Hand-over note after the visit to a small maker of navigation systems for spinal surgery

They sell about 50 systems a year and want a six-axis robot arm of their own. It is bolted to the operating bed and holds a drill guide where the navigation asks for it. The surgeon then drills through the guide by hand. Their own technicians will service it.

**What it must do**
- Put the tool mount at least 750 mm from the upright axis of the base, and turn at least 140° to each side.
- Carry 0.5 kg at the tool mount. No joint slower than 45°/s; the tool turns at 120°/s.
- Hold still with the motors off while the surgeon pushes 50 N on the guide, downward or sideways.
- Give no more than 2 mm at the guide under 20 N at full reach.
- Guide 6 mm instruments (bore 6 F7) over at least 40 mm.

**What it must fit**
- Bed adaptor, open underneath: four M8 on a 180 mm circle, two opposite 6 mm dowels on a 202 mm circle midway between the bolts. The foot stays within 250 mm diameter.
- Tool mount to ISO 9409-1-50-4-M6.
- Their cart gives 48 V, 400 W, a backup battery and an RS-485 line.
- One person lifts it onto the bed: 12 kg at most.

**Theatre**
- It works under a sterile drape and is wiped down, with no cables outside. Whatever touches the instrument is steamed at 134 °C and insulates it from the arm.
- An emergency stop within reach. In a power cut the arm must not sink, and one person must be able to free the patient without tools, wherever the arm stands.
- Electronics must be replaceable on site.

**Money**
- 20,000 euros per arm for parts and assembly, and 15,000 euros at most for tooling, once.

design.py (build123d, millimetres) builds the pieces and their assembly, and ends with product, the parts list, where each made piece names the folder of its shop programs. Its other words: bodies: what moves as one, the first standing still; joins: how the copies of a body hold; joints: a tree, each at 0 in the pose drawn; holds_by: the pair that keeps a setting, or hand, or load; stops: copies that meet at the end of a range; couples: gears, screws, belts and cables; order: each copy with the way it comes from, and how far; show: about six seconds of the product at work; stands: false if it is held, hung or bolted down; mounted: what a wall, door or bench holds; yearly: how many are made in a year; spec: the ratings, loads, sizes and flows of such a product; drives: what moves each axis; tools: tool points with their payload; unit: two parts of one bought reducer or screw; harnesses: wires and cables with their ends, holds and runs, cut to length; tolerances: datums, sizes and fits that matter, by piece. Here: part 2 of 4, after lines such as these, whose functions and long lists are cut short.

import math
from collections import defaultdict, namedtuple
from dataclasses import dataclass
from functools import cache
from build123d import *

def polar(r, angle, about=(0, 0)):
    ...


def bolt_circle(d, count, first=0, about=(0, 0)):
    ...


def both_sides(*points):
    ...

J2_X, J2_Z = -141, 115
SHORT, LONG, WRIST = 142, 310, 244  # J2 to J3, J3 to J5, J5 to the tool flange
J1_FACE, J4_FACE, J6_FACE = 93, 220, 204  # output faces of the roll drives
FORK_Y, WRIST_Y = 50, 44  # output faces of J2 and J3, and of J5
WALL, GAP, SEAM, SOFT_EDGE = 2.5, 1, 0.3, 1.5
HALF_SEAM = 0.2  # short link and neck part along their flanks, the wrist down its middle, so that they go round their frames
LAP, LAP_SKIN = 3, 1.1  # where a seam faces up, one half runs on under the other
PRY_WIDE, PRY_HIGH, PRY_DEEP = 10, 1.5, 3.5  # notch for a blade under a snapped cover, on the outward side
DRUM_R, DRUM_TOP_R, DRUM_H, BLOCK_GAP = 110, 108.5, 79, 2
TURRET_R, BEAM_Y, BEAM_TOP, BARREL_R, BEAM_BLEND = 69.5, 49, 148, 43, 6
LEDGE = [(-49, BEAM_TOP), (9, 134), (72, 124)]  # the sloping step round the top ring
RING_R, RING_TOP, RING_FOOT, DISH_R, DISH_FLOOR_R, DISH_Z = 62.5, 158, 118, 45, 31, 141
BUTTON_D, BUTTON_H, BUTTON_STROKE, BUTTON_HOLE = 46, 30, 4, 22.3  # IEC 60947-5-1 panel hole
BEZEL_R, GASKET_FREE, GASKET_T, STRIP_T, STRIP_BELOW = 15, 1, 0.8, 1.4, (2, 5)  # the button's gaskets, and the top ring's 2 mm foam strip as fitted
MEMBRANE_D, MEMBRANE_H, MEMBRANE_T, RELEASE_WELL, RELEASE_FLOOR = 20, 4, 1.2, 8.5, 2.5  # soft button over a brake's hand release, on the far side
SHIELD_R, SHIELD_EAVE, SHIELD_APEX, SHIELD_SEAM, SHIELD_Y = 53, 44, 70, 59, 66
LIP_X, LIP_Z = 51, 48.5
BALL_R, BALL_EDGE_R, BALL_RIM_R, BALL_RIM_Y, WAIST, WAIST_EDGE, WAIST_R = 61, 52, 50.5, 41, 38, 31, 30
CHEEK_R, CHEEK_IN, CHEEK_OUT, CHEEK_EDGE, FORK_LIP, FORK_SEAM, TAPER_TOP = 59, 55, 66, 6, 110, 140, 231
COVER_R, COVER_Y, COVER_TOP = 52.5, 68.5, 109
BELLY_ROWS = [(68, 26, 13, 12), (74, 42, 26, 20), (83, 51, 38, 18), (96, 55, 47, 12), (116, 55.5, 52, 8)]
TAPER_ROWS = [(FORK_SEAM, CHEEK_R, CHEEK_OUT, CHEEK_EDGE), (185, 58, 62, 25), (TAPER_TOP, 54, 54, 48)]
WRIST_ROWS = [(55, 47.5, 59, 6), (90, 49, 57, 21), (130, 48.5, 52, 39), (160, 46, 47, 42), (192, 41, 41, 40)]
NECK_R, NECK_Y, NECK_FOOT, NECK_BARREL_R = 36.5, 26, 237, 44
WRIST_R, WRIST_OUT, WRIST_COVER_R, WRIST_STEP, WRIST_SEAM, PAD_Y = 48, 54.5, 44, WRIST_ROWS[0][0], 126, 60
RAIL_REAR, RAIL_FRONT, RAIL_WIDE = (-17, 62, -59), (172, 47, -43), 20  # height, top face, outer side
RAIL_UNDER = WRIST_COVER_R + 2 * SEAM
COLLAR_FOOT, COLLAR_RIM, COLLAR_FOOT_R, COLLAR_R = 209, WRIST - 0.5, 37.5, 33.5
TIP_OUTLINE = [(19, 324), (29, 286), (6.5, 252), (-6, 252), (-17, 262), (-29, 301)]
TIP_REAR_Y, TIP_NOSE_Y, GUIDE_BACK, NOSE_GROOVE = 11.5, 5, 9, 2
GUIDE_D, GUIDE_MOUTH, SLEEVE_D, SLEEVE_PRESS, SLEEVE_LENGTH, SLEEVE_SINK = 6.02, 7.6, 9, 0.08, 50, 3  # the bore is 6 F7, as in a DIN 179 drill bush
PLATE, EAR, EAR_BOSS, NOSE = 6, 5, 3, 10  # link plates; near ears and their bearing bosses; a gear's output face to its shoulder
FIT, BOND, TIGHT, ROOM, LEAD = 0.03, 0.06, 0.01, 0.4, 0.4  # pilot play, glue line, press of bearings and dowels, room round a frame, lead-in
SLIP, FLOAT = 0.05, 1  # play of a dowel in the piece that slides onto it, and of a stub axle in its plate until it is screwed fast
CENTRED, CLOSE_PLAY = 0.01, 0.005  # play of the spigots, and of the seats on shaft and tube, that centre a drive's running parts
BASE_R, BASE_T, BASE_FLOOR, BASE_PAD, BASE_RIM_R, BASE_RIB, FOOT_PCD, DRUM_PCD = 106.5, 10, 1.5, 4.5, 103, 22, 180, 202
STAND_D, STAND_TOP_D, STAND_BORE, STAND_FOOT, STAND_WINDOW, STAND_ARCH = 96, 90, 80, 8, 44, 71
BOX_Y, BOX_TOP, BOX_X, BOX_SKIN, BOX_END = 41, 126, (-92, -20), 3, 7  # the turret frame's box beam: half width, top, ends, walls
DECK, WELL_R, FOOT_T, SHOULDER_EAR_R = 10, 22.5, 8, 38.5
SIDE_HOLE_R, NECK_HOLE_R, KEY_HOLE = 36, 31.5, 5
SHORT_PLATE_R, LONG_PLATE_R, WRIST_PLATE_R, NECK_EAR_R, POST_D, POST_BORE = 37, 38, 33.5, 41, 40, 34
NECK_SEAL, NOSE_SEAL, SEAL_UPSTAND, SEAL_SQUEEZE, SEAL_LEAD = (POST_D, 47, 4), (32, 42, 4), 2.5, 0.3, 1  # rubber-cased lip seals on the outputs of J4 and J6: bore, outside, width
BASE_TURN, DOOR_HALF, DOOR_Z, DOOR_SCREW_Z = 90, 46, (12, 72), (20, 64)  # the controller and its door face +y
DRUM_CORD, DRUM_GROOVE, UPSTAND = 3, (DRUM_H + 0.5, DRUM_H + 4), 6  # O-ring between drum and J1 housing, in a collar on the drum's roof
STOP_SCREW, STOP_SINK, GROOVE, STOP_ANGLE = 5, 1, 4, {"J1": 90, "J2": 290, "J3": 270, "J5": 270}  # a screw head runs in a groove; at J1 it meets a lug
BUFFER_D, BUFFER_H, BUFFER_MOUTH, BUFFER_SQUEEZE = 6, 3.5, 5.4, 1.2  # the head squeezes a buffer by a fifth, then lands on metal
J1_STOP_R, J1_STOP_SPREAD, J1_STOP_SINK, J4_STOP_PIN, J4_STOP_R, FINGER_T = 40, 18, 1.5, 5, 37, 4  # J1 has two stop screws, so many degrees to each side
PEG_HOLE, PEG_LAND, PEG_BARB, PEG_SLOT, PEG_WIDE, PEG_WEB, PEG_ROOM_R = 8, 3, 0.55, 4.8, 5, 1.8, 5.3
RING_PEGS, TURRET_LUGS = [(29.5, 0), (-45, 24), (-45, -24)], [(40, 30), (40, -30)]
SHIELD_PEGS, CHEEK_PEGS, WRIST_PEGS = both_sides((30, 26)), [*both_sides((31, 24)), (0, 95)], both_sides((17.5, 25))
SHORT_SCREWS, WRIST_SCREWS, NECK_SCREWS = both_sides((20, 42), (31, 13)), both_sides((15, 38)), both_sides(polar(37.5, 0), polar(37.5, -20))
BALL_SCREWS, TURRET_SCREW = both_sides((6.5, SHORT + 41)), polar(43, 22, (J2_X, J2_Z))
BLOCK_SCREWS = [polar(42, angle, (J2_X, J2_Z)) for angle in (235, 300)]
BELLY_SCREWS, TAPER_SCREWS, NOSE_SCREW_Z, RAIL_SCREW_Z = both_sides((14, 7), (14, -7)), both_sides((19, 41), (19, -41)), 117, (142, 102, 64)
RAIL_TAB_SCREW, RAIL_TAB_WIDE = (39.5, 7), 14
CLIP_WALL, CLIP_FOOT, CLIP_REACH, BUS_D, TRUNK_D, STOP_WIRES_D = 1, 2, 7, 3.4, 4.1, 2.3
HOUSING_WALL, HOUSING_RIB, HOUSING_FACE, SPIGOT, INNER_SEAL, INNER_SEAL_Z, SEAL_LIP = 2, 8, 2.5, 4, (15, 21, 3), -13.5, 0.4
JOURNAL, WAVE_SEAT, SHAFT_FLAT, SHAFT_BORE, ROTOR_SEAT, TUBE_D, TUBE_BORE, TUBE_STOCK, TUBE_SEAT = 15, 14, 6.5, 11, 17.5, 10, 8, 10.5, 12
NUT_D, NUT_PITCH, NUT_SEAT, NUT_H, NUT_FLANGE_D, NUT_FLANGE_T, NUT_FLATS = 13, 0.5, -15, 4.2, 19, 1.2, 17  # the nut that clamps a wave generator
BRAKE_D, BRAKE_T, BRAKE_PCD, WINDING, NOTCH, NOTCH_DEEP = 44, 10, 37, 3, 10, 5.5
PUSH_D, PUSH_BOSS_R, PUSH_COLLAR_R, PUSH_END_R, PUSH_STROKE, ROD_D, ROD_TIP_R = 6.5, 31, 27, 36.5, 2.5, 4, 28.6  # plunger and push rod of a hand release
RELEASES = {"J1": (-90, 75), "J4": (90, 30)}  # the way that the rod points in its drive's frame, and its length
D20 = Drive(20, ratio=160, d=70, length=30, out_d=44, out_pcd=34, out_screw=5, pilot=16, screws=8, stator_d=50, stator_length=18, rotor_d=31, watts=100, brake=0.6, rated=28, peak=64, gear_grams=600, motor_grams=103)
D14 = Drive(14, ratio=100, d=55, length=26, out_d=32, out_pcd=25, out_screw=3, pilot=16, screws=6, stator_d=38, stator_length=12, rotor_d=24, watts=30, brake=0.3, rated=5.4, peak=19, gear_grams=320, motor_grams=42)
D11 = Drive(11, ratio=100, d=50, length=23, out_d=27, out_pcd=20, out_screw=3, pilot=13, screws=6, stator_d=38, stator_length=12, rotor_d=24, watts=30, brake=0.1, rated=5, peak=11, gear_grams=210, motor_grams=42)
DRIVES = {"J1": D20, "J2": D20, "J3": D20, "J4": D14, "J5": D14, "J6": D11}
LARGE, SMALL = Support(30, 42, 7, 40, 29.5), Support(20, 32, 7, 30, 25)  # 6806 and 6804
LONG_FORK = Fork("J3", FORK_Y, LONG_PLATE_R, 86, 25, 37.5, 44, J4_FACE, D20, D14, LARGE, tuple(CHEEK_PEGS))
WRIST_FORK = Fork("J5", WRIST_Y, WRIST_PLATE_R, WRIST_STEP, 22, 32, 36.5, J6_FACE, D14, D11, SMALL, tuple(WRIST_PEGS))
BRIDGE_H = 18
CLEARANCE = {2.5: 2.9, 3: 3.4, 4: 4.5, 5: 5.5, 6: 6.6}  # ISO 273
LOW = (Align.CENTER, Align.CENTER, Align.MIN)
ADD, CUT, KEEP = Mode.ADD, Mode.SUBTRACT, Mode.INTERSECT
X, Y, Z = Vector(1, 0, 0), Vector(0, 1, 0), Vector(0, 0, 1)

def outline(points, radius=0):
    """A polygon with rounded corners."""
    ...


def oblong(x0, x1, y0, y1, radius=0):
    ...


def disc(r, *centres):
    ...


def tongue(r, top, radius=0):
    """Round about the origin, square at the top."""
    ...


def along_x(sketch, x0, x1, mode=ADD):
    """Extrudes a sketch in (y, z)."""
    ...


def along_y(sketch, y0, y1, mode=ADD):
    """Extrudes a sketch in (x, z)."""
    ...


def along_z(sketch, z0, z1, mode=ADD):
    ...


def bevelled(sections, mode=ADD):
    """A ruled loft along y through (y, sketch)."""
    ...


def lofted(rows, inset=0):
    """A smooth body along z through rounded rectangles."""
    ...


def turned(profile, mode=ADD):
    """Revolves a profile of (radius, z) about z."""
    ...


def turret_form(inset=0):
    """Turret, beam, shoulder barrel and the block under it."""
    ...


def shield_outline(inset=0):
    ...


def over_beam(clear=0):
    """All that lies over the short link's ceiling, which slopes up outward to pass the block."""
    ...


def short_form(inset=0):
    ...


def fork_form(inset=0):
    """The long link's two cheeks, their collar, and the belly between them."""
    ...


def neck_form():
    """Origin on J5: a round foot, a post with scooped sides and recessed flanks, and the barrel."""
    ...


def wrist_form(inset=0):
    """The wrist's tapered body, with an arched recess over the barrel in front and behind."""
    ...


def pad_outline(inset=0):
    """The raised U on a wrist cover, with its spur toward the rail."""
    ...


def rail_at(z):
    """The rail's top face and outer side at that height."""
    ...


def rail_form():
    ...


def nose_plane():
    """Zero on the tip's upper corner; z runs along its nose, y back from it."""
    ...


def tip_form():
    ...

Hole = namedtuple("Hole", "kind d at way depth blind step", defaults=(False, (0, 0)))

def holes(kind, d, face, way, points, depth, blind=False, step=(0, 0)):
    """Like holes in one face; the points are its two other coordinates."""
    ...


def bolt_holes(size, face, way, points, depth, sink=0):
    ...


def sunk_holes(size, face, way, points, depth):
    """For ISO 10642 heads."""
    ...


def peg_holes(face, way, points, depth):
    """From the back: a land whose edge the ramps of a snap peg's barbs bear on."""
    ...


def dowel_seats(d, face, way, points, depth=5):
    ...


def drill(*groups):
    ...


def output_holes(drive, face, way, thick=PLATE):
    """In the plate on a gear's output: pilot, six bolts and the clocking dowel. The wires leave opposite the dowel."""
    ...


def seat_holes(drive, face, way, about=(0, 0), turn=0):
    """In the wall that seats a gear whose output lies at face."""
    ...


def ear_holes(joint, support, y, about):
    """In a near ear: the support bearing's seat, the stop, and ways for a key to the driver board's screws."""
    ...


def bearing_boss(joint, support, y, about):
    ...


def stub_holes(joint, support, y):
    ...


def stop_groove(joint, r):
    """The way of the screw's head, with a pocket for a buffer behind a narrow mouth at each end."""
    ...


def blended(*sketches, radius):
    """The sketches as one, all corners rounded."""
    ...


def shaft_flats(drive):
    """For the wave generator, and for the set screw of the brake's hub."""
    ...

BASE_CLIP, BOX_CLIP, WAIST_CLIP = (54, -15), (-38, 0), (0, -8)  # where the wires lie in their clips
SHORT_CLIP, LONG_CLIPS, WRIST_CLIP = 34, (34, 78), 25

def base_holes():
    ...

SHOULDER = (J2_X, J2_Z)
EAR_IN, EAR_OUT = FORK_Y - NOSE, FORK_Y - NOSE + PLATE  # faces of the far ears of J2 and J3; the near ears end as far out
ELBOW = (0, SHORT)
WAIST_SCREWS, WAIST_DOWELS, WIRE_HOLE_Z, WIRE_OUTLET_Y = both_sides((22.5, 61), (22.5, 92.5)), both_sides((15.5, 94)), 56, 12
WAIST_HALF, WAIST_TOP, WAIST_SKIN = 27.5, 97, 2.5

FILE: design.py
def short_plate_holes(side):
    thick = PLATE if side > 0 else EAR
    own = {**output_holes(D20, FORK_Y, Y), **seat_holes(D20, FORK_Y, Y, ELBOW), "wires": holes("drill", TUBE_D, FORK_Y + PLATE, -Y, [(0, WIRE_HOLE_Z)], NOSE + PLATE),
           "clip": holes("tap", 3, FORK_Y + PLATE, -Y, [(-CLIP_REACH, SHORT_CLIP)], PLATE)} if side > 0 else {**stub_holes("J2", LARGE, FORK_Y), **ear_holes("J3", LARGE, FORK_Y, ELBOW)}
    return {**own, "screws": sunk_holes(4, side * EAR_OUT, -side * Y, WAIST_SCREWS, thick), "dowels": holes("ream", 3 + SLIP, side * (EAR_OUT - thick), side * Y, WAIST_DOWELS, thick),
            "pegs": peg_holes(side * FORK_Y, side * Y, SHIELD_PEGS, PLATE),
            "shell": holes("tap", 3, side * (FORK_Y + PLATE), -side * Y, SHORT_SCREWS, PLATE) + holes("tap", 3, -EAR_OUT, Y, BALL_SCREWS if side < 0 else [], thick)}


def short_foot_outline(more=0):
    r = SHORT_PLATE_R + more
    return tongue(r, 20) + outline([(r, 10), (r, 47 + more), (3, 64 + 1.2 * more), (-3, 64 + 1.2 * more), (-r, 47 + more), (-r, 10)], 3)


def make_short_plate(side):
    """Cranked: its foot lies outside the beam, its head inside the elbow. side 1 is driven, -1 carries the support bearing."""
    r, foot, waist = SHORT_PLATE_R, short_foot_outline(), oblong(-WAIST_HALF - 0.5, WAIST_HALF + 0.5, 35, SHORT)
    crest = [outline([(-24, SHORT + 15), (-11, SHORT + 46), (11, SHORT + 46), (24, SHORT + 15)])] if side < 0 else []
    head = blended(waist, disc(r - 2 * (side < 0), ELBOW), *crest, radius=6.5) & over_beam(-GAP)
    with BuildPart() as p:
        along_y(foot, side * FORK_Y, side * (FORK_Y + PLATE))
        along_y(foot & head, side * EAR_OUT, side * FORK_Y)
        along_y(head, side * EAR_OUT, side * (EAR_OUT - (PLATE if side > 0 else EAR)))
        if side < 0:
            bearing_boss("J3", LARGE, FORK_Y, ELBOW)
            along_y(stop_groove("J2", LARGE.stop_r), -FORK_Y, -FORK_Y - GROOVE, CUT)
        along_y(oblong(-12, 12, 70, 102, 7), -SHIELD_Y, SHIELD_Y, CUT)
        drill(*short_plate_holes(side).values())
    return p.part


def waist_holes():
    ends = ((EAR_IN, -Y), (EAR - EAR_OUT, Y))
    return {"screws": [h for face, way in ends for h in holes("tap", 4, face, way, WAIST_SCREWS, 8.5, blind=True)],
            "far dowels": dowel_seats(3, *ends[0], WAIST_DOWELS), "near dowels": dowel_seats(3, *ends[1], WAIST_DOWELS),
            "clip": holes("tap", 3, WAIST_TOP, -Z, [(CLIP_REACH, WAIST_CLIP[1])], WAIST_SKIN), "wires": holes("drill", TUBE_D, WAIST_TOP, -Z, [(0, WIRE_OUTLET_Y)], WAIST_SKIN)}


def make_waist_bridge():
    """A closed box, so that the short link's plates cannot turn against each other; its floor closes the fork."""
    side = WAIST_HALF - WAIST_SKIN
    bore = [(12, LIP_Z + WAIST_SKIN), (side, 71), (side, 83), (10, WAIST_TOP - WAIST_SKIN)]
    with BuildPart() as p:
        along_y(oblong(-WAIST_HALF, WAIST_HALF, 40, WAIST_TOP) & over_beam(), EAR - EAR_OUT, EAR_IN)
        along_y(outline([*bore, *[(-x, z) for x, z in bore[::-1]]], 8.5), -FORK_Y, FORK_Y, CUT)
        drill(*waist_holes().values())
    return p.part


def bridge_points(fork):
    """Screws and dowels between a fork plate and its bridge."""
    return both_sides((fork.half - 5, fork.foot + 4.5), (fork.half - 5, fork.foot + BRIDGE_H - 4.5)), both_sides((fork.half - 13, fork.foot + BRIDGE_H / 2))


def fork_plate_outline(fork, more=0):
    return blended(tongue(fork.r + more, fork.foot - 5 + more), oblong(-fork.half - more, fork.half + more, 0, fork.foot + BRIDGE_H + more), radius=4.5)


def fork_plate_holes(fork, side):
    screws, dowels = bridge_points(fork)
    clips = [(-CLIP_REACH, z) for z in (LONG_CLIPS if fork is LONG_FORK else [WRIST_CLIP])]
    own = {**output_holes(fork.turned_by, fork.y, Y), "clip": holes("tap", 3, fork.y + PLATE, -Y, clips, PLATE)} if side > 0 else stub_holes(fork.joint, fork.support, fork.y)
    shell = holes("tap", 3, side * (fork.y + PLATE), -side * Y, WRIST_SCREWS, PLATE) if fork is WRIST_FORK else []
    if fork is LONG_FORK and side < 0:
        own["ways to the shell screws"] = holes("drill", 7.5, -fork.y, -Y, [(x, z - SHORT) for x, z in BALL_SCREWS], PLATE)
    return {**own, "screws": bolt_holes(4, side * (fork.y + PLATE), -side * Y, screws, PLATE), "dowels": holes("ream", 3 + SLIP, side * fork.y, side * Y, dowels, PLATE),
            "pegs": peg_holes(side * fork.y, side * Y, fork.pegs, PLATE), "shell": shell}


def make_fork_plate(fork, side):
    with BuildPart() as p:
        along_y(fork_plate_outline(fork), side * fork.y, side * (fork.y + PLATE))
        if side < 0:
            along_y(stop_groove(fork.joint, fork.support.stop_r), -fork.y, -fork.y - GROOVE, CUT)
        if fork is LONG_FORK:
            along_y(oblong(-24, 24, 41, 71, 8) if side > 0 else oblong(-24, 24, 30, 80, 8), side * (fork.y + 2), side * (fork.y + PLATE), CUT)
        if side > 0 and fork is WRIST_FORK:
            along_y(oblong(-4.5, 4.5, WRIST_CLIP + 4, 90, 4.4), fork.y + 2, fork.y + PLATE, CUT)  # the wires dive under the step
        drill(*fork_plate_holes(fork, side).values())
    return p.part


def fork_bridge_holes(fork):
    (screws, dowels), top = bridge_points(fork), fork.face - NOSE + PLATE
    own = {"belly": holes("tap", 3, fork.foot, Z, BELLY_SCREWS, 4), "taper": holes("tap", 3, top, -Z, TAPER_SCREWS, 7, blind=True),
           "stop": dowel_seats(J4_STOP_PIN, top, -Z, [(0, J4_STOP_R)], 9)} if fork is LONG_FORK else \
          {"nose": [h for side in (1, -1) for h in holes("tap", 3, side * fork.leg_out, -side * Y, [(0, NOSE_SCREW_Z)], fork.leg_out - fork.leg_in)]}
    return {**own, **seat_holes(fork.carries, fork.face, Z), "screws": [h for side in (1, -1) for h in holes("tap", 4, side * fork.y, -side * Y, screws, 9.2, blind=True)],
            "far dowels": dowel_seats(3, fork.y, -Y, dowels), "near dowels": dowel_seats(3, -fork.y, Y, dowels)}


def make_fork_bridge(fork):
    """A closed frame: the plates bolt to its foot, and the roll drive hangs from its roof."""
    roof, shoulder = fork.face - NOSE, fork.foot + BRIDGE_H
    mirrored = lambda half: [*half, *[(-y, z) for y, z in half[::-1]]]
    if fork is LONG_FORK:
        outer, inner, windows = [(fork.leg_out, roof + PLATE)], [(fork.leg_in, roof)], [(112, 149), (157, 198)]
    else:
        outer, inner, windows = [(fork.leg_out, 172), (30.8, 191), (30.8, roof + PLATE)], [(fork.leg_in, 172), (27.5, 184), (27.5, roof)], [(80, 110), (124, 166)]
    with BuildPart() as p:
        along_x(outline(mirrored([(fork.y, fork.foot), (fork.y, shoulder), (fork.leg_out, shoulder), *outer])), -fork.half, fork.half)
        along_x(outline(mirrored([(fork.leg_in, fork.foot + 4), *inner]), 5.5 if fork is LONG_FORK else 3.2), -fork.half, fork.half, CUT)
        for z0, z1 in windows:
            along_y(oblong(7.5 - fork.half, fork.half - 7.5, z0, z1, 7), -fork.y, fork.y, CUT)
        drill(*fork_bridge_holes(fork).values())
    return p.part


NECK_ROOT = J4_FACE - LONG
POST_FOOT, SADDLE_FOOT, SADDLE_STEP, SADDLE_TOP, SADDLE_RELIEF, WIRE_WAY = NECK_ROOT + FINGER_T, -36, -33.5, -20, -24, -48
EAR_RELIEF = -15  # the neck ear's pocket ends clear of the key holes
NECK_IN, NECK_OUT = WRIST_Y - NOSE, WRIST_Y - NOSE + PLATE
SADDLE_SCREWS, SADDLE_DOWELS, POST_TIE_Z = both_sides((21, -30.3)), both_sides((29, -23.5)), -52


def stop_plate_holes():
    return {**output_holes(D14, NECK_ROOT, Z, FINGER_T), "pilot": holes("bore", D14.pilot, NECK_ROOT, Z, [(0, 0)], 2.4, blind=True),
            "wires": holes("bore", D14.pilot - 4, POST_FOOT + 2, -Z, [(0, 0)], FINGER_T)}


def make_stop_plate():
    """Bolted between the J4 output and the neck's post, under the seal. Its finger meets the stop pin."""
    with BuildPart() as p:
        along_z(blended(disc(POST_D / 2), outline([(-12, -8), (0, -J4_STOP_R - 4.5), (12, -8)], 1.5), radius=10.5), NECK_ROOT, POST_FOOT)
        turned([(0, POST_FOOT), ((D14.pilot - FIT) / 2, POST_FOOT), ((D14.pilot - FIT) / 2, POST_FOOT + 2, LEAD), (0, POST_FOOT + 2)])
        drill(*stop_plate_holes().values())
    return p.part


def neck_holes():
    return {**output_holes(D14, POST_FOOT, Z), **seat_holes(D14, WRIST_Y, Y, turn=270), "shell": holes("tap", 3, NECK_OUT, -Y, NECK_SCREWS, PLATE),
            "ear": holes("tap", 3, EAR - NECK_OUT, Y, SADDLE_SCREWS, 8, blind=True), "dowels": dowel_seats(3, EAR - NECK_OUT, Y, SADDLE_DOWELS),
            "tie": holes("drill", 5, -POST_D / 2, X, both_sides((4, POST_TIE_Z)), 6)}


def make_neck_frame():
    """A hollow post on the J4 output, a saddle under the J5 drive, and the ear that seats it."""
    with BuildPart() as p:
        along_y(disc(NECK_EAR_R) & oblong(-50, 50, SADDLE_FOOT, 50), NECK_IN, NECK_OUT)
        along_y(disc(NECK_EAR_R) & oblong(-50, 50, SADDLE_FOOT, SADDLE_TOP), EAR - NECK_OUT, NECK_IN)
        for side in (1, -1):
            along_z(oblong(side * POST_D / 2, side * 50, -50, 50), SADDLE_FOOT, SADDLE_STEP, CUT)
        along_z(oblong(-POST_D / 2 - 0.2, POST_D / 2 + 0.2, EAR - NECK_OUT, NECK_OUT), SADDLE_FOOT, SADDLE_STEP)
        turned([(0, POST_FOOT), (POST_D / 2, POST_FOOT, SEAL_LEAD), (POST_D / 2, SADDLE_FOOT), (0, SADDLE_FOOT)])
        for half, end, floor in ((25, NECK_IN, -27), (17, NECK_IN, -28.5), (17, 18, -32)):
            along_z(oblong(-half, half, -60, end, 8.5), floor, 0, CUT)
        along_z(oblong(-50, 50, NECK_IN - 18, NECK_IN), SADDLE_RELIEF, 0, CUT)
        along_z(disc(POST_BORE / 2), POST_FOOT + PLATE, SADDLE_TOP, CUT)
        along_z(oblong(-10, 10, -60, 0), WIRE_WAY, SADDLE_TOP, CUT)  # way for the wires to J5
        drill(*neck_holes().values())
    return p.part


def neck_ear_holes():
    return {**ear_holes("J5", SMALL, WRIST_Y, (0, 0)), "shell": holes("tap", 3, -NECK_OUT, Y, NECK_SCREWS, EAR),
            "screws": sunk_holes(3, -NECK_OUT, Y, SADDLE_SCREWS, EAR), "dowels": holes("ream", 3 + SLIP, EAR - NECK_OUT, -Y, SADDLE_DOWELS, EAR)}


def make_neck_ear():
    with BuildPart() as p:
        along_y(disc(NECK_EAR_R), -NECK_OUT, EAR - NECK_OUT)
        along_y(blended(disc(NECK_EAR_R - 7) - disc(SMALL.outside / 2 + 3.5) - oblong(-50, 50, -50, EAR_RELIEF), radius=4.2), EAR / 2 - NECK_OUT, EAR - NECK_OUT, CUT)
        bearing_boss("J5", SMALL, WRIST_Y, (0, 0))
        drill(*neck_ear_holes().values())
    return p.part


# ================================================================ tool end
FLANGE_FACE, FLANGE_T, FLANGE_D, FLANGE_PCD, FLANGE_RECESS = WRIST, 8, 63, 50, 31.5  # ISO 9409-1-50-4-M6, proud of the collar
COLLAR_SCREWS = bolt_circle(FLANGE_PCD, 4)[1:]
PIN_D, PIN_HEAD, PIN_SHANK = 6, 7, 4  # the flange's 6 H7 pin hole, and the stem's diamond pin
STEM_D, STEM_FOOT_T, SPIGOT_D, TIP_FOOT, SPIGOT_END = 11, 3, 9, TIP_OUTLINE[2][1], 278
TIP_PIN_Z, TIP_PIN_END, TIP_SCREW_Z, TIP_SEAT_Y = 255, 7.5, 270, 9.5  # a pin clocks the tip and a thumb screw holds it, both on its far side
DRAPE_RING, DRAPE_REBATE = (58, 1.5), 1.2  # O-ring under the stem's foot: bore and cord


def flange_profile():
    back, hub = FLANGE_FACE - FLANGE_T, NOSE_SEAL[0] / 2
    return [(FLANGE_RECESS / 2, FLANGE_FACE, LEAD), ((FLANGE_D - FIT) / 2, FLANGE_FACE, LEAD), ((FLANGE_D - FIT) / 2, back, LEAD), (hub, back), (hub, J6_FACE, SEAL_LEAD), (D11.pilot / 2, J6_FACE, LEAD),
            (D11.pilot / 2, J6_FACE + PLATE), (13.5, J6_FACE + PLATE), (13.5, FLANGE_FACE - 6), (FLANGE_RECESS / 2, FLANGE_FACE - 6)]


def flange_holes():
    return {"clock": output_holes(D11, J6_FACE, Z)["clock"], "output": bolt_holes(3, J6_FACE, Z, bolt_circle(D11.out_pcd, 6, 30), PLATE),
            "tool": holes("tap", 6, FLANGE_FACE, -Z, bolt_circle(FLANGE_PCD, 4, 45), FLANGE_T), "pin": holes("ream", PIN_D, FLANGE_FACE, -Z, [(FLANGE_PCD / 2, 0)], FLANGE_T),
            "collar": bolt_holes(3, FLANGE_FACE, -Z, COLLAR_SCREWS, FLANGE_T, sink=FLANGE_T - 3)}


def make_tool_flange():
    with BuildPart() as p:
        turned(flange_profile())
        drill(*flange_holes().values())
    return p.part


def collar_profile():
    web, bore = FLANGE_FACE - FLANGE_T, FLANGE_D / 2 + SLIP
    return [(bore, COLLAR_RIM, LEAD), (COLLAR_R, COLLAR_RIM, 0.8), (COLLAR_FOOT_R, COLLAR_FOOT + 3), (COLLAR_FOOT_R, COLLAR_FOOT, LEAD), (COLLAR_FOOT_R - 2, COLLAR_FOOT), (COLLAR_R, web - 5), (22, web - 5), (22, web), (bore, web)]


def collar_holes():
    return {"screws": holes("tap", 3, FLANGE_FACE - FLANGE_T, -Z, COLLAR_SCREWS, 5)}


def make_collar():
    with BuildPart() as p:
        turned(collar_profile())
        along_z(blended(disc(FLANGE_D / 2 - 1) - disc(6, *COLLAR_SCREWS), radius=3.2), COLLAR_FOOT, COLLAR_RIM, CUT)  # leaves a lug for each screw
        drill(*collar_holes().values())
    return p.part


def stem_profile():
    spigot, foot, pilot, top = (SPIGOT_D - 2 * CENTRED) / 2, FLANGE_D / 2 - 0.5, (FLANGE_RECESS - FIT) / 2, FLANGE_FACE + STEM_FOOT_T
    ring, rebate, end = DRAPE_RING[0] / 2, FLANGE_FACE + DRAPE_REBATE, FLANGE_FACE - 4
    return [(0, SPIGOT_END), (spigot, SPIGOT_END, 1), (spigot, TIP_FOOT), (STEM_D / 2, TIP_FOOT), (STEM_D / 2, top, 3), (foot, top, 0.5), (foot, rebate), (ring, rebate), (ring, FLANGE_FACE),
            (pilot, FLANGE_FACE), (pilot, end, LEAD), (0, end)]


def stem_holes():
    return {"screws": holes("drill", 6.4, FLANGE_FACE + STEM_FOOT_T, -Z, bolt_circle(FLANGE_PCD, 4, 45), STEM_FOOT_T), "pin": holes("ream", PIN_SHANK - TIGHT, FLANGE_FACE, Z, [(FLANGE_PCD / 2, 0)], STEM_FOOT_T),
            "tip pin": holes("ream", 3 - TIGHT, SPIGOT_D / 2, -Y, [(0, TIP_PIN_Z)], SPIGOT_D), "tip screw": holes("tap", 4, SPIGOT_D / 2, -Y, [(0, TIP_SCREW_Z)], SPIGOT_D)}


def make_tool_stem():
    """The sterile adaptor: it is steamed with its screws and its O-ring, and goes on after the drape, whose film that ring clamps
    to the flange outside all holes. The tip and its thumb screw touch nothing else."""
    with BuildPart() as p:
        turned(stem_profile())
        along_z(disc(FLANGE_RECESS / 2 - 2), FLANGE_FACE - 4, FLANGE_FACE, CUT)
        drill(*stem_holes().values())
    return p.part


def tip_holes():
    nose = nose_plane()
    return {"sleeve": [Hole("ream", SLEEVE_D, nose.from_local_coords((0, GUIDE_BACK)), nose.z_dir, SLEEVE_LENGTH + 2 * SLEEVE_SINK)],
            "socket": holes("ream", SPIGOT_D, TIP_FOOT, Z, [(0, 0)], SPIGOT_END + 0.5 - TIP_FOOT, blind=True),
            "screw": holes("drill", CLEARANCE[4], TIP_REAR_Y, -Y, [(0, TIP_SCREW_Z)], TIP_REAR_Y, step=(17, TIP_REAR_Y - TIP_SEAT_Y))}


def make_guide_tip():
    """It comes off by hand to be steam-sterilised, and insulates the instrument from the arm."""
    with BuildPart() as p:
        add(tip_form())
        extrude(nose_plane() * oblong(-NOSE_GROOVE / 2, NOSE_GROOVE / 2, -1, NOSE_GROOVE), amount=2 * SLEEVE_LENGTH, both=True, mode=CUT)
        along_y(oblong(-1.5 - TIGHT, 1.5 + TIGHT, TIP_FOOT - 3, TIP_PIN_Z + 2, 1.4), SPIGOT_D / 2 - 0.5, TIP_REAR_Y, CUT)
        drill(*tip_holes().values())
    return p.part


def sleeve_profile(stock=0):
    """stock: what is left inside and outside for grinding. Both mouths open at 30 degrees."""
    bore, mouth, r = GUIDE_D / 2 - stock, GUIDE_MOUTH / 2, (SLEEVE_D + SLEEVE_PRESS) / 2 + stock
    cone = (mouth - bore) / math.tan(math.radians(30))
    return [(mouth, SLEEVE_LENGTH), (r, SLEEVE_LENGTH, LEAD + stock), (r, 0, LEAD + stock), (mouth, 0), (bore, cone), (bore, SLEEVE_LENGTH - cone)]


def make_guide_sleeve():
    with BuildPart() as p:
        turned(sleeve_profile())
    return p.part


# ================================================================ shells and covers
@cache
def snap_peg(post):
    """A stiff web that locates and seats a cover, between two barbed legs that go in over 25 degrees and let go over 45.
    Zero on the face of the plate that it enters, toward -z; post is its height over that face."""
    r, barb = PEG_HOLE / 2 - 0.1, PEG_HOLE / 2 + PEG_BARB
    crest, tip, shoulder = -PEG_LAND - (barb - r), 0.2 - PLATE, [(0, post), (r + 0.5, post), (r + 0.5, 0), (r, 0)]
    with BuildPart(mode=Mode.PRIVATE) as web:
        turned([*shoulder, (r, tip, 0.8), (0, tip)])
        along_z(oblong(-PEG_WEB / 2, PEG_WEB / 2, -PEG_HOLE, PEG_HOLE), tip, post, KEEP)
    with BuildPart() as p:
        turned([*shoulder, (r, -PEG_LAND), (barb, crest), (barb, crest - 0.3), (r - 0.2, tip), (0, tip)])
        along_z(oblong(-PEG_HOLE, PEG_HOLE, -PEG_WIDE / 2, PEG_WIDE / 2), tip, post, KEEP)
        along_z(oblong(-PEG_SLOT / 2, PEG_SLOT / 2, -PEG_HOLE, PEG_HOLE), tip, post - 0.8, CUT)
        add(web.part)
    return p.part


def pegs(face, way, points, post):
    add([snap_peg(post + 0.5).moved(Plane(h.at, x_dir=X, z_dir=-way).location) for h in holes("peg", PEG_HOLE, face, way, points, 0)])


def insert_holes(size, face, way, points):
    return holes("drill", size + 1, face, way, points, 2 * size + 1)


def release_face(joint):
    """The face of a release button, in the frame of the link that carries it."""
    z = {"J1": J1_FACE, "J4": J4_FACE}[joint] + DRIVES[joint].brake_rear
    return release_plane(joint, ROD_TIP_R + RELEASES[joint][1] + ROD_D + 0.2 + MEMBRANE_T, z)


def release_boss(joint, front, mode=ADD):
    extrude(release_face(joint).offset(front) * disc(MEMBRANE_D / 2 + 2), amount=-front - RELEASE_WELL - RELEASE_FLOOR, mode=mode)


def release_well(joint):
    """The button's seat, room for a thumb to press it in, and the guide of the push rod."""
    for d, depth in ((MEMBRANE_D, MEMBRANE_H), (MEMBRANE_D - 3, RELEASE_WELL), (ROD_D + 1.5, RELEASE_WELL + RELEASE_FLOOR)):
        extrude(release_face(joint).offset(WALL) * disc(d / 2), amount=-WALL - depth, mode=CUT)


def seal_collar(seal, roof):
    """An upstand on a shell's roof that seats a lip seal and sheds what runs down to it."""
    (bore, outside, width), top = seal, roof + SEAL_UPSTAND
    seat, floor = (outside - SEAL_SQUEEZE) / 2, top - width
    along_z(disc(seat + WALL), floor - 2, top)
    turned([(0, top), (seat + LEAD, top), (seat, top - LEAD), (seat, floor), (bore / 2 + 1, floor), (bore / 2 + 1, floor - 2), (0, floor - 2)], CUT)


def drum_radius(z):
    return DRUM_R + (DRUM_TOP_R - DRUM_R) * (z - 0.5) / (DRUM_H - 0.5)


def sector(half):
    return outline([(0, 0), polar(2 * DRUM_R, -half), polar(2 * DRUM_R, half)])


def door_form(more=0):
    """A piece of the drum's wall."""
    low, high = DOOR_Z[0] - more, DOOR_Z[1] + more
    with BuildPart() as p:
        turned([(drum_radius(low) - WALL, low), (drum_radius(low) + more, low), (drum_radius(high) + more, high), (drum_radius(high) - WALL, high)])
        along_z(sector(DOOR_HALF + math.degrees(more / DRUM_R)), 0, DRUM_H, KEEP)
    return p.part


def door_frame():
    """The rebate that the door shuts on."""
    low, high = DOOR_Z[0] - 1.5, DOOR_Z[1] + 1.5
    with BuildPart() as p:
        turned([(drum_radius(z) - WALL + more, z) for z, more in ((low, -1.2), (low, 0.5), (high, 0.5), (high, -1.2))])
        along_z(sector(DOOR_HALF + 1.5), 0, DRUM_H, KEEP)
        along_z(sector(DOOR_HALF - 1), DOOR_Z[0] + 2, DOOR_Z[1] - 2, CUT)
    return p.part

def door_holes():
    ways = [Vector(polar(-1, side * (DOOR_HALF - 2.7))) for side in (1, -1)]
    return [Hole("sunk", CLEARANCE[3], Z * z - way * drum_radius(z), way, WALL + 0.5, step=(6.72, 0)) for way in ways for z in DOOR_SCREW_Z]


def door_insert_holes():
    return [Hole("drill", 4, h.at + h.way * WALL, h.way, 9) for h in door_holes()]


def make_drum_shell():
    screws = [(h.at.X, h.at.Y) for h in base_holes()["drum"]]
    with BuildPart() as p:
        bore, under, top = STAND_TOP_D / 2, DRUM_H - WALL, DRUM_H + UPSTAND
        groove, (low, high) = bore + 0.8 * DRUM_CORD, DRUM_GROOVE
        collar = [(groove + 2, DRUM_H), (groove + 2, top), (bore + 0.5, top), (bore + 0.5, high), (groove, high), (groove, low), (bore + 0.5, low), (bore + 0.5, under)]
        turned([(DRUM_R, 0.5), (DRUM_TOP_R, DRUM_H, 0.5), *collar, (drum_radius(under) - WALL, under), (DRUM_R - WALL, 0.5)])
        along_z(disc(7, *screws), BASE_T, BASE_T + 12)
        add(door_frame())
        for z in DOOR_SCREW_Z:
            along_z((disc(DRUM_TOP_R - 0.5) - disc(DRUM_R - 11) - sector(DOOR_HALF - 5.5)) & sector(DOOR_HALF + 4), z - 5, z + 5)
        add(door_form(SEAM), mode=CUT)
        release_boss("J1", -1)
        release_well("J1")
        drill(insert_holes(4, BASE_T, Z, screws), [h._replace(at=h.at - h.way * SEAM) for h in door_insert_holes()])
    return p.part


def make_drum_door():
    """Behind it lie the fuses, the plugs and the controller, which slides out; on the far side"""
    with BuildPart() as p:
        add(door_form())
        drill([h._replace(at=h.at - h.way * SEAM, step=(h.step[0] + 2 * SEAM, 0)) for h in door_holes()])
    return p.part


def block_outline(more=0):
    """What belongs to the block, seen from the side. Its seam with the turret shell lies behind the shields."""
    return outline([(2 * J2_X, -1), (0, -1), (0, DRUM_H + GAP - SEAM + more), (J2_X + SIDE_HOLE_R + 1 + more, DRUM_H + GAP - SEAM + more), (J2_X + more, J2_Z + more), (2 * J2_X, J2_Z + more)])


def beam_screw_holes(points):
    return [h for side in (1, -1) for h in sunk_holes(3, side * BEAM_Y, -side * Y, points, BEAM_Y - EAR_OUT)]


def beam_sides(screws):
    """The openings for J2, and the pads by which a shell is screwed to the ears."""
    for side in (1, -1):
        along_y(disc(5, *screws), side * EAR_OUT, side * (BEAM_Y - 1))
    along_y(disc(SIDE_HOLE_R, SHOULDER), -FORK_Y, FORK_Y, CUT)
    drill(beam_screw_holes(screws))


def ledge_band(inner, outer, top, bottom):
    """A ring that follows the sloping step, from so far to so far below it."""
    with BuildPart() as p:
        with BuildSketch(Plane.XZ):
            with BuildLine():
                for drop in (top, bottom):
                    ledge = [(x, z - drop) for x, z in LEDGE]
                    Line((-DRUM_R, BEAM_TOP - drop), ledge[0])
                    ThreePointArc(*ledge)
                for x, z in ((-DRUM_R, BEAM_TOP), LEDGE[2]):
                    Line((x, z - top), (x, z - bottom))
            make_face()
        extrude(amount=DRUM_R, both=True)
        along_z(disc(outer) - disc(inner), 0, RING_TOP, KEEP)
    return p.part


def make_turret_shell():
    deck = J1_FACE + FOOT_T
    with BuildPart() as p:
        add(turret_form())
        add(turret_form(WALL), mode=CUT)
        along_y(block_outline(SEAM), -DRUM_R, DRUM_R, CUT)
        along_y(oblong(J2_X, J2_X + SIDE_HOLE_R - 0.5, DRUM_H, J2_Z), -FORK_Y, FORK_Y, CUT)
        add(ledge_band(RING_R - 1, RING_R + 2, 1, STRIP_BELOW[1] + 1))
        along_z(disc(RING_R + SEAM), RING_FOOT - 5, RING_TOP, CUT)
        for x, y in TURRET_LUGS:
            along_z(oblong(x - 4, TURRET_R, y - 4, y + 4, 3) & disc(TURRET_R - 1), deck, deck + 3)
        drill(bolt_holes(3, deck + 3, -Z, TURRET_LUGS, 3))
        beam_sides([TURRET_SCREW])
    return p.part


def make_shoulder_block():
    """It turns with the turret, clear of the table and the drum."""
    with BuildPart() as p:
        add(turret_form())
        add(turret_form(WALL), mode=CUT)
        along_y(block_outline() + oblong(J2_X - 5, J2_X + SIDE_HOLE_R - 0.5 - SEAM, DRUM_H - 5, J2_Z - 10), -DRUM_R, DRUM_R, KEEP)
        beam_sides(BLOCK_SCREWS)
    return p.part


def button_notch(play=0):
    """IEC 60947-5-1: 3.2 wide, 24.1 over the hole."""
    return oblong(0, 24.1 - BUTTON_HOLE / 2 - play, play - 1.6, 1.6 - play)


def make_top_ring():
    under = RING_TOP - WALL
    with BuildPart() as p:
        turned([(RING_R, RING_FOOT), (RING_R, RING_TOP, 0.5), (BUTTON_HOLE / 2, RING_TOP), (BUTTON_HOLE / 2, DISH_Z - 3.5),
                (DISH_FLOOR_R + 1, DISH_Z - 3.5), (DISH_R + 1.5, under), (RING_R - WALL, under), (RING_R - WALL, RING_FOOT)])
        along_z(oblong(-RING_R - 1, 0, -EAR_OUT - 2, EAR_OUT + 2), RING_FOOT, BOX_TOP + 10, CUT)
        along_z(disc(7.5, *RING_PEGS), BOX_TOP, under + 1)  # feet that take a blow on the stop button
        turned([(0, DISH_Z - GASKET_T), (BEZEL_R + 1, DISH_Z - GASKET_T), (BEZEL_R + 1, DISH_Z), (DISH_FLOOR_R, DISH_Z), (DISH_R, RING_TOP), (0, RING_TOP)], CUT)
        along_z(button_notch(), RING_FOOT, DISH_Z, CUT)
        add(ledge_band(RING_R + SEAM - STRIP_T, RING_R + 1, *STRIP_BELOW), mode=CUT)
        along_z(disc(PEG_ROOM_R, *RING_PEGS), BOX_TOP, BOX_TOP + 7.5, CUT)
        pegs(BOX_TOP, -Z, RING_PEGS, 7.5)
    return p.part


def lap(body, slab):
    """What lies inside both: the tongue of one half shell, or the rebate for it in the other."""
    with BuildPart() as p:
        add(body)
        along_z(*slab, KEEP)
    return p.part


def on_half(half, points):
    return [(x, z) for x, z in points if x * half > 0]


def short_shell_holes(half):
    foot = [h for side in (1, -1) for h in bolt_holes(3, side * (FORK_Y + PLATE + WALL), -side * Y, on_half(half, SHORT_SCREWS), WALL)]
    return {"foot": foot, "head": sunk_holes(3, -BEAM_Y, Y, on_half(half, BALL_SCREWS), BEAM_Y - EAR_OUT)}


@cache
def short_skin():
    """The waist and the round head, with the two cheeks that the shields close."""
    floor = FORK_Y + PLATE
    with BuildPart() as p:
        add(short_form())
        add(short_form(WALL), mode=CUT)
        for side in (1, -1):
            along_y(shield_outline(), side * FORK_Y, side * (SHIELD_SEAM - SEAM))
        along_y(shield_outline(WALL) & oblong(-SHORT_PLATE_R - 2, SHORT_PLATE_R + 3, 0, SHORT), -FORK_Y, FORK_Y, CUT)
        along_y(oblong(-WAIST_HALF - 1, WAIST_HALF + 1, 0, 66), -EAR_OUT - ROOM, EAR_OUT + ROOM, CUT)
        for side in (1, -1):
            along_y(short_foot_outline(ROOM), side * FORK_Y, side * floor, CUT)
            along_y(shield_outline(WALL), side * (FORK_Y + WALL), side * floor, CUT)
            along_y(shield_outline(WALL), side * (floor + WALL), side * SHIELD_Y, CUT)
            along_y(disc(25) + oblong(-12, 7, 0, 61, 3) + disc(PEG_ROOM_R, *SHIELD_PEGS), side * floor, side * SHIELD_Y, CUT)
        along_y(disc(5, *BALL_SCREWS), -EAR_OUT, 1 - BEAM_Y)
        along_y(disc(SIDE_HOLE_R, ELBOW), -EAR_IN, -FORK_Y, CUT)
        along_y(disc(SIDE_HOLE_R, ELBOW), EAR_IN, FORK_Y, CUT)
    return p.part


def make_short_shell(half):
    """half 1 faces the turret, and ends above the drum; -1 faces outward. With J2 leaning outward, each slides off along x between the long link's cheeks."""
    play = SEAM * (half > 0)
    with BuildPart(mode=Mode.PRIVATE) as side:
        along_y(oblong(half * HALF_SEAM, SHORT, half * HALF_SEAM - SHORT_PLATE_R - 1, 2 * SHORT), -SHIELD_Y, SHIELD_Y)
        add(lap(short_form(LAP_SKIN + play), (oblong(play - LAP, 1, 4 - BALL_RIM_Y, BALL_RIM_Y - 4), SHORT, 2 * SHORT)))
    with BuildPart() as p:
        add(short_skin())
        add(side.part, mode=KEEP if half > 0 else CUT)
        drill(*short_shell_holes(half).values())
    return p.part


@cache
def make_shield():
    with BuildPart() as p:
        bevelled([(SHIELD_SEAM, shield_outline()), (SHIELD_Y - 1.5, shield_outline(0.5)), (SHIELD_Y, shield_outline(2))])
        along_y(shield_outline(3), SHIELD_SEAM, SHIELD_Y - WALL, CUT)
        pegs(FORK_Y + PLATE, -Y, SHIELD_PEGS, SHIELD_Y - WALL - FORK_Y - PLATE)
    return p.part


def belly_holes():
    deep = LONG_FORK.foot - BELLY_ROWS[0][0]
    return bolt_holes(3, BELLY_ROWS[0][0], Z, BELLY_SCREWS, deep, sink=deep - 3)


def make_fork_shell():
    foot, r = LONG_FORK.foot, LONG_PLATE_R
    with BuildPart() as p:
        add(fork_form())
        for side in (1, -1):
            bevelled([(side * (CHEEK_IN - WALL), tongue(r + 3, FORK_LIP - 9)), (side * CHEEK_IN, tongue(r + 13, FORK_LIP - 8))])
        add(fork_form(WALL), mode=CUT)
        along_z(disc(5.5, *BELLY_SCREWS), BELLY_ROWS[0][0] + 1.5, foot)
        along_z(oblong(-LONG_FORK.half - ROOM, LONG_FORK.half + ROOM, -CHEEK_IN - 3, CHEEK_IN + 3), foot, FORK_SEAM, CUT)
        for side in (1, -1):
            along_y(fork_plate_outline(LONG_FORK, ROOM), side * (FORK_Y - ROOM), side * COVER_Y, CUT)
            along_y(tongue(COVER_R - WALL, COVER_TOP - WALL, 4), side * (CHEEK_IN + 5), side * COVER_Y, CUT)
            along_y(tongue(COVER_R + SEAM, COVER_TOP + SEAM, 6), side * (CHEEK_OUT - 1.2), side * COVER_Y, CUT)
        rim = lambda inset: oblong(inset - CHEEK_R, CHEEK_R - inset, inset - CHEEK_OUT, CHEEK_OUT - inset, CHEEK_EDGE)
        along_z(rim(1.5) - rim(5), FORK_SEAM - 4, FORK_SEAM - SEAM)
        along_z(rim(3.2) - rim(5), FORK_SEAM - SEAM, FORK_SEAM + 2.5)  # lip for the taper shell
        drill(belly_holes())
    return p.part


@cache
def make_cheek_cover():
    """The long U, with a rounded bead along its top."""
    seat, band = CHEEK_OUT - 1, COVER_Y + 3
    with BuildPart() as p:
        bevelled([(seat, tongue(COVER_R, COVER_TOP, 6)), (COVER_Y - 1, tongue(COVER_R, COVER_TOP, 6)), (COVER_Y, tongue(COVER_R - 1, COVER_TOP - 1, 5))])
        bevelled([(COVER_Y, oblong(3 - COVER_R, COVER_R - 3, COVER_TOP - 10, COVER_TOP - 1.5, 4)), (band, oblong(7 - COVER_R, COVER_R - 7, COVER_TOP - 5, COVER_TOP - 2, 1))])
        fillet(p.edges().group_by(Axis.Y)[-1], 1)
        along_y(tongue(COVER_R - WALL, COVER_TOP - WALL, 4), seat, COVER_Y - WALL, CUT)
        for z in (CHEEK_PEGS[0][1], CHEEK_PEGS[2][1] - PRY_WIDE):
            along_y(oblong(COVER_R - PRY_DEEP - 1.5, COVER_R - 1, z - PRY_WIDE / 2 - 1.5, z + PRY_WIDE / 2 + 1.5), seat, CHEEK_OUT + 1)
            along_y(oblong(COVER_R - PRY_DEEP, COVER_R + 1, z - PRY_WIDE / 2, z + PRY_WIDE / 2), seat, CHEEK_OUT + PRY_HIGH - SEAM, CUT)
        pegs(FORK_Y + PLATE, -Y, CHEEK_PEGS, COVER_Y - WALL - FORK_Y - PLATE)
    return p.part


def taper_holes():
    deep = TAPER_TOP - (J4_FACE - NOSE + PLATE)
    return bolt_holes(3, TAPER_TOP, -Z, TAPER_SCREWS, deep, sink=deep - WALL)


def make_taper_shell():
    with BuildPart(mode=Mode.PRIVATE) as room:
        add(lofted(TAPER_ROWS, WALL))
        split(bisect_by=Plane.XY.offset(TAPER_TOP - WALL), keep=Keep.BOTTOM)
        release_boss("J4", WALL, CUT)
    with BuildPart() as p:
        add(lofted(TAPER_ROWS))
        fillet(p.edges().group_by(Axis.Z)[-1], SOFT_EDGE)
        add(room.part, mode=CUT)
        along_z(disc(5.5, *TAPER_SCREWS), J4_FACE - NOSE + PLATE, TAPER_TOP - 1)
        seal_collar(NECK_SEAL, TAPER_TOP)
        release_well("J4")
        drill(taper_holes())
    return p.part


def neck_shell_holes(half):
    return [h for side in (1, -1) for h in sunk_holes(3, side * (WRIST_Y - GAP), -side * Y, on_half(half, NECK_SCREWS), EAR_BOSS)]


def make_neck_shell(half):
    """half 1 faces the turret, -1 outward. Each slides off along x, between the wrist's plates."""
    flank = [(-40, 23), (-1, 23), (-1, 20), (11, 20), (32, 6)]
    play = SEAM * (half > 0)
    with BuildPart(mode=Mode.PRIVATE) as side:
        along_y(oblong(half * HALF_SEAM, 2 * NECK_BARREL_R, POST_FOOT, 2 * NECK_BARREL_R), -WRIST_Y, WRIST_Y)
        along_y(disc(NECK_BARREL_R - LAP_SKIN - play) & oblong(play - LAP, 1, 0, NECK_BARREL_R), play - NECK_OUT, NECK_OUT - play)
    with BuildPart() as p:
        add(neck_form())
        along_y(disc(NECK_BARREL_R - WALL), -NECK_OUT, NECK_OUT, CUT)
        along_y(disc(NECK_HOLE_R), -WRIST_Y, WRIST_Y, CUT)
        along_z(disc(POST_D / 2 + 0.8) + (disc(NECK_R - WALL) & outline([*flank, *[(x, -y) for x, y in flank[::-1]]])), POST_FOOT, -20, CUT)
        along_z(disc(NECK_R - WALL), POST_FOOT, NECK_FOOT - LONG - WALL, CUT)
        add(side.part, mode=KEEP if half > 0 else CUT)
        drill(neck_shell_holes(half))
    return p.part


RAIL_PADS = [(rail_at(z)[0] - 9, round(rail_at(z)[1] + RAIL_WIDE - 6), z) for z in RAIL_SCREW_Z]


def rail_bosses(pads):
    for x, y, z in pads:
        with BuildPart(mode=Mode.PRIVATE) as root:
            along_x(disc(7, (y, z)), x - WALL, 70)
            add(wrist_form(1), mode=KEEP)
        add(root.solids())
        along_x(disc(4.5, (y, z)), 23, x)
        along_x(disc(4.5, (y, z)), x, 70, CUT)
        drill(insert_holes(3, x, -X, [(y, z)]))


def rail_tab(more=0):
    """It holds the rail's rear end to the near cheek."""
    half = RAIL_TAB_WIDE / 2 + more
    return oblong(WRIST_PLATE_R + 1 - more, WRIST_R + 2, RAIL_TAB_SCREW[1] - half, RAIL_TAB_SCREW[1] + half)


def rail_tab_holes():
    floor = WRIST_Y + PLATE
    return {"screw": sunk_holes(3, WALL - WRIST_OUT, Y, [RAIL_TAB_SCREW], WRIST_OUT - WALL - floor), "insert": insert_holes(3, -floor, Y, [RAIL_TAB_SCREW])}


def wrist_shell_holes(side):
    return bolt_holes(3, side * (WRIST_OUT - WALL), -side * Y, WRIST_SCREWS, WALL)


@cache
def wrist_half():
    """The far half of the wrist up to its seam, with the cheek, and with stock for the lap."""
    floor, half = WRIST_Y + PLATE, WRIST_FORK.half + ROOM
    with BuildPart() as p:
        add(wrist_form())
        add(wrist_form(WALL), mode=CUT)
        split(bisect_by=Plane.XY.offset(WRIST_SEAM - SEAM), keep=Keep.BOTTOM)
        split(bisect_by=Plane.XZ.offset(LAP + 1), keep=Keep.BOTTOM)
        bevelled([(WRIST_Y, tongue(WRIST_R, WRIST_STEP)), (WRIST_OUT - 1.5, tongue(WRIST_R, WRIST_STEP)), (WRIST_OUT, tongue(WRIST_R - 1.5, WRIST_STEP))])
        along_y(tongue(WRIST_PLATE_R + 5.5, WRIST_STEP - WALL, 3), WRIST_Y - 1, floor, CUT)
        along_y(oblong(-half, half, 0, WRIST_STEP + 5), -LAP - 1, floor, CUT)
        along_y(tongue(WRIST_COVER_R + SEAM, WRIST_STEP - 2 + SEAM, 3), WRIST_OUT - WALL, PAD_Y, CUT)
        along_y(disc(20) + oblong(-10.8, 5, 0, WRIST_STEP + 5, 2) + disc(PEG_ROOM_R, *WRIST_PEGS), floor, WRIST_OUT - WALL, CUT)
        along_y(disc(4.2, *bridge_points(WRIST_FORK)[0]), floor - 1, floor + 4.6, CUT)
        notch, seat = WRIST_PEGS[0][1], WRIST_OUT - WALL + SEAM
        along_y(oblong(-WRIST_R - 1, PRY_DEEP - WRIST_COVER_R, notch - PRY_WIDE / 2, notch + PRY_WIDE / 2), seat - PRY_HIGH, seat, CUT)
        drill(wrist_shell_holes(1))
    return p.part


def make_wrist_shell(side):
    play = SEAM * (side > 0)
    with BuildPart(mode=Mode.PRIVATE) as far:
        along_z(oblong(-70, 70, side * HALF_SEAM, 70), -70, WRIST_SEAM + 1)
        add(lap(wrist_form(LAP_SKIN + play), (oblong(-70, 70, play - LAP, 1), 0, WRIST_SEAM + 1)))
    with BuildPart() as p:
        if side < 0:
            mirror(wrist_half(), Plane.XZ)
            rail_bosses(RAIL_PADS[1:])
            along_y(oblong(RAIL_UNDER - SEAM, 70, RAIL_REAR[0] - SEAM, WRIST_STEP), -WRIST_Y, -WRIST_OUT, CUT)
            along_y(oblong(WRIST_COVER_R - 4, 70, RAIL_REAR[0] - SEAM, WRIST_STEP), WALL - WRIST_OUT, -WRIST_OUT, CUT)
            along_y(rail_tab(SEAM), -WRIST_Y, -WRIST_Y - PLATE, CUT)
            drill(rail_tab_holes()["screw"])
        else:
            add(wrist_half())
        add(far.part, mode=KEEP if side > 0 else CUT)
    return p.part


def nose_holes():
    return [h for side in (1, -1) for h in bolt_holes(3, side * (WRIST_FORK.leg_out + 3.5), -side * Y, [(0, NOSE_SCREW_Z)], 3.5)]


def make_wrist_nose():
    (end, r, _, _), top, leg = WRIST_ROWS[-1], COLLAR_FOOT - GAP, WRIST_FORK.leg_out
    with BuildPart() as p:
        add(wrist_form())
        add(wrist_form(WALL), mode=CUT)
        split(bisect_by=Plane.XY.offset(WRIST_SEAM), keep=Keep.TOP)
        turned([(r - 3.5, end), (r - 1.3, end), (r - 1.3, end + GAP), (r + 0.5, end + 8), (r + 0.5, end + 9), (COLLAR_FOOT_R, top, 1), (18, top), (18, top - WALL), (r - 5, top - WALL), (r - 2.7, end + 9)])
        seal_collar(NOSE_SEAL, top)
        for side in (1, -1):
            along_x(outline([(side * y, z) for y, z in [(leg, NOSE_SCREW_Z - 5), (leg + 3.5, NOSE_SCREW_Z - 5), (leg + 3.5, WRIST_SEAM + 2), (50.5, WRIST_SEAM + 2), (50, WRIST_SEAM + 6), (leg, WRIST_SEAM + 6)]]), -6, 6)
        rail_bosses(RAIL_PADS[:1])
        drill(nose_holes())
    return p.part


@cache
def make_wrist_cover(side):
    seat = WRIST_OUT - WALL + 0.2
    with BuildPart() as p:
        if side < 0:
            mirror(make_wrist_cover(1), Plane.XZ)
        else:
            along_y(tongue(WRIST_COVER_R, WRIST_STEP - 2, 3), seat, WRIST_OUT)
            bevelled([(WRIST_OUT, pad_outline()), (PAD_Y, pad_outline(4))])
            fillet(p.edges().group_by(Axis.Y)[-1], SOFT_EDGE)
            along_y(tongue(23.5, 44, 3), seat, PAD_Y - WALL, CUT)
            pegs(WRIST_Y + PLATE, -Y, WRIST_PEGS, PAD_Y - WALL - WRIST_Y - PLATE)
    return p.part


def rail_holes():
    return [h for x, y, z in RAIL_PADS for h in holes("drill", CLEARANCE[3], x + 12, -X, [(y, z)], 12, step=(6, 9))]


def make_rail():
    with BuildPart() as p:
        add(rail_form())
        add(lofted(WRIST_ROWS, -SEAM), mode=CUT)
        for x, y, z in RAIL_PADS:
            along_x(disc(4.5 + SEAM, (y, z)), 0, x, CUT)
            along_x(disc(4.5 - SEAM, (y, z)), x, x + 8)
        along_y(disc(NECK_BARREL_R + 2), -WRIST_Y, 0, CUT)
        along_y(rail_tab(), -WRIST_Y, -WRIST_Y - PLATE)
        drill(rail_holes(), rail_tab_holes()["insert"])
    return p.part


# ================================================================ bought pieces
@cache
def make_ring(bore, outside, width):
    """A bush or washer on z = 0; also a wave spring without its waves"""
    with BuildPart() as p:
        turned([(bore / 2, 0), (outside / 2, 0), (outside / 2, width), (bore / 2, width)])
    return p.part


@cache
def make_lip_seal(bore, outside, width):
    """Its lip is drawn free, into the shaft."""
    with BuildPart() as p:
        turned([(bore / 2 + SEAL_LIP, 0), (outside / 2, 0), (outside / 2, width), (bore / 2 + SEAL_LIP, width), (bore / 2 - SEAL_LIP, 0.6 * width), (bore / 2 - SEAL_LIP, 0.4 * width)])
    return p.part


@cache
def make_buffer():
    with BuildPart() as p:
        Cylinder(BUFFER_D / 2, BUFFER_H, align=LOW)
    return p.part


@cache
def make_bearing_ring(bearing, inner):
    bore, outside, width = bearing[:3]
    split_r = (bore + max(0.32 * (outside - bore), 2.5)) / 2
    with BuildPart() as p:
        seat, race = (bore / 2, split_r) if inner else (outside / 2, split_r + 0.05)
        balls = [(race, 0.35 * width), (race + 0.4, 0.35 * width), (race + 0.4, 0.65 * width), (race, 0.65 * width)]
        turned([(seat, 0, 0.3), (race, 0), *balls, (race, width), (seat, width, 0.3)])
    return p.part


def case_holes(drive):
    return {"mount": holes("drill", 3, -NOSE, -Z, bolt_circle(drive.pcd, drive.screws, 180 / drive.screws), 8),
            "housing": bolt_holes(3, -NOSE, -Z, bolt_circle(drive.pcd, drive.screws // 2), drive.length - NOSE, sink=drive.length - NOSE - 9.5)}


@cache
def make_gear_case(drive):
    """Circular spline and the outer race of the crossed roller bearing; without teeth, rollers and seal"""
    race, room, nose, rear = drive.out_d / 2 + 0.1, drive.spigot_d / 2, (drive.nose_d - FIT) / 2, -drive.length
    spline = drive.size * 1.27 + 0.2
    with BuildPart() as p:
        turned([(race, -1), (nose, -1, LEAD), (nose, -NOSE), (drive.d / 2, -NOSE, LEAD), (drive.d / 2, rear, LEAD), (room + 1.4, rear), (room + 1.4, rear + 0.8), (room, rear + 0.8), (room, drive.wave_rear),
                (spline, drive.wave_rear), (spline, drive.wave_front), (room - 1, drive.wave_front), (room - 1, -13), (race, -13), (race, -8.5), (race + 2.5, -6), (race, -3.5)])
        drill(*case_holes(drive).values())
    return p.part


def gear_output_holes(drive):
    return {"bolts": holes("drill", drive.out_screw, 0, -Z, bolt_circle(drive.out_pcd, 6, 30), 10), "dowel": holes("drill", 3, 0, -Z, [(drive.out_pcd / 2, 0)], 7.5)}


@cache
def make_gear_output(drive):
    """Output flange, inner race and the flexspline's cup."""
    race, cup, pilot, tube = drive.out_d / 2, drive.size * 1.27, (drive.pilot - FIT) / 2, (TUBE_D + BOND) / 2
    seal, floor = INNER_SEAL[1] / 2, INNER_SEAL_Z + INNER_SEAL[2]
    with BuildPart() as p:
        turned([(TUBE_BORE / 2, 2, 1.5), (pilot, 2, LEAD), (pilot, 0), (race, 0, LEAD), (race, -3.5), (race + 2.5, -6), (race, -8.5), (race, -13.5), (cup, -13.5), (cup, drive.wave_rear),
                (cup - 0.5, drive.wave_rear), (cup - 0.5, -14), (seal, -14), (seal, floor), (tube, floor, 0.3), (tube, -3), (TUBE_BORE / 2, -3)])
        drill(*gear_output_holes(drive).values())
    return p.part


@cache
def make_wave_generator(drive):
    """Its hub is bored 14 H6, with a flat, and ends on the nut's seat."""
    hub, (flat, _) = disc(NUT_FLANGE_D / 2 + 2), shaft_flats(drive)[0]
    with BuildPart() as p:
        along_z(disc(drive.size * 1.27 - 0.6) - hub, drive.wave_rear, drive.wave_front)
        along_z(hub - disc(WAVE_SEAT / 2), drive.wave_rear, NUT_SEAT)
        along_z(hub & oblong(SHAFT_FLAT + BOND / 2, JOURNAL, -JOURNAL, JOURNAL), flat + 0.2, NUT_SEAT)
    return p.part


@cache
def make_stator(drive):
    bore, r, front, rear = drive.rotor_d / 2 + 0.5, drive.stator_d / 2, drive.stator_front, drive.stator_rear
    with BuildPart() as p:
        turned([(bore + 1, front, 0.8), (r - 1.5, front, 0.8), (r - 1.5, front - WINDING), (r, front - WINDING, 0.3), (r, rear + WINDING), (r - 1.5, rear + WINDING), (r - 1.5, rear, 0.5),
                (bore + 1, rear, 0.8), (bore + 1, rear + WINDING), (bore, rear + WINDING), (bore, front - WINDING), (bore + 1, front - WINDING)])
    return p.part


@cache
def make_rotor(drive):
    with BuildPart() as p:
        front, rear = drive.stator_front - WINDING, drive.stator_rear + WINDING
        turned([(ROTOR_SEAT / 2, front, 0.3), (drive.rotor_d / 2, front), (drive.rotor_d / 2, rear), (ROTOR_SEAT / 2, rear, 0.3)])
    return p.part


def brake_holes():
    return bolt_holes(2.5, 0, Z, bolt_circle(BRAKE_PCD, 3), BRAKE_T, sink=3)


def release_plane(joint, r=0, z=0):
    """Across a hand release, so far from the axis; z is that of the brake's rear face."""
    way = Vector(polar(1, RELEASES[joint][0]))
    return Plane(way * r + Z * (z + BRAKE_T / 2), x_dir=Z, z_dir=way)
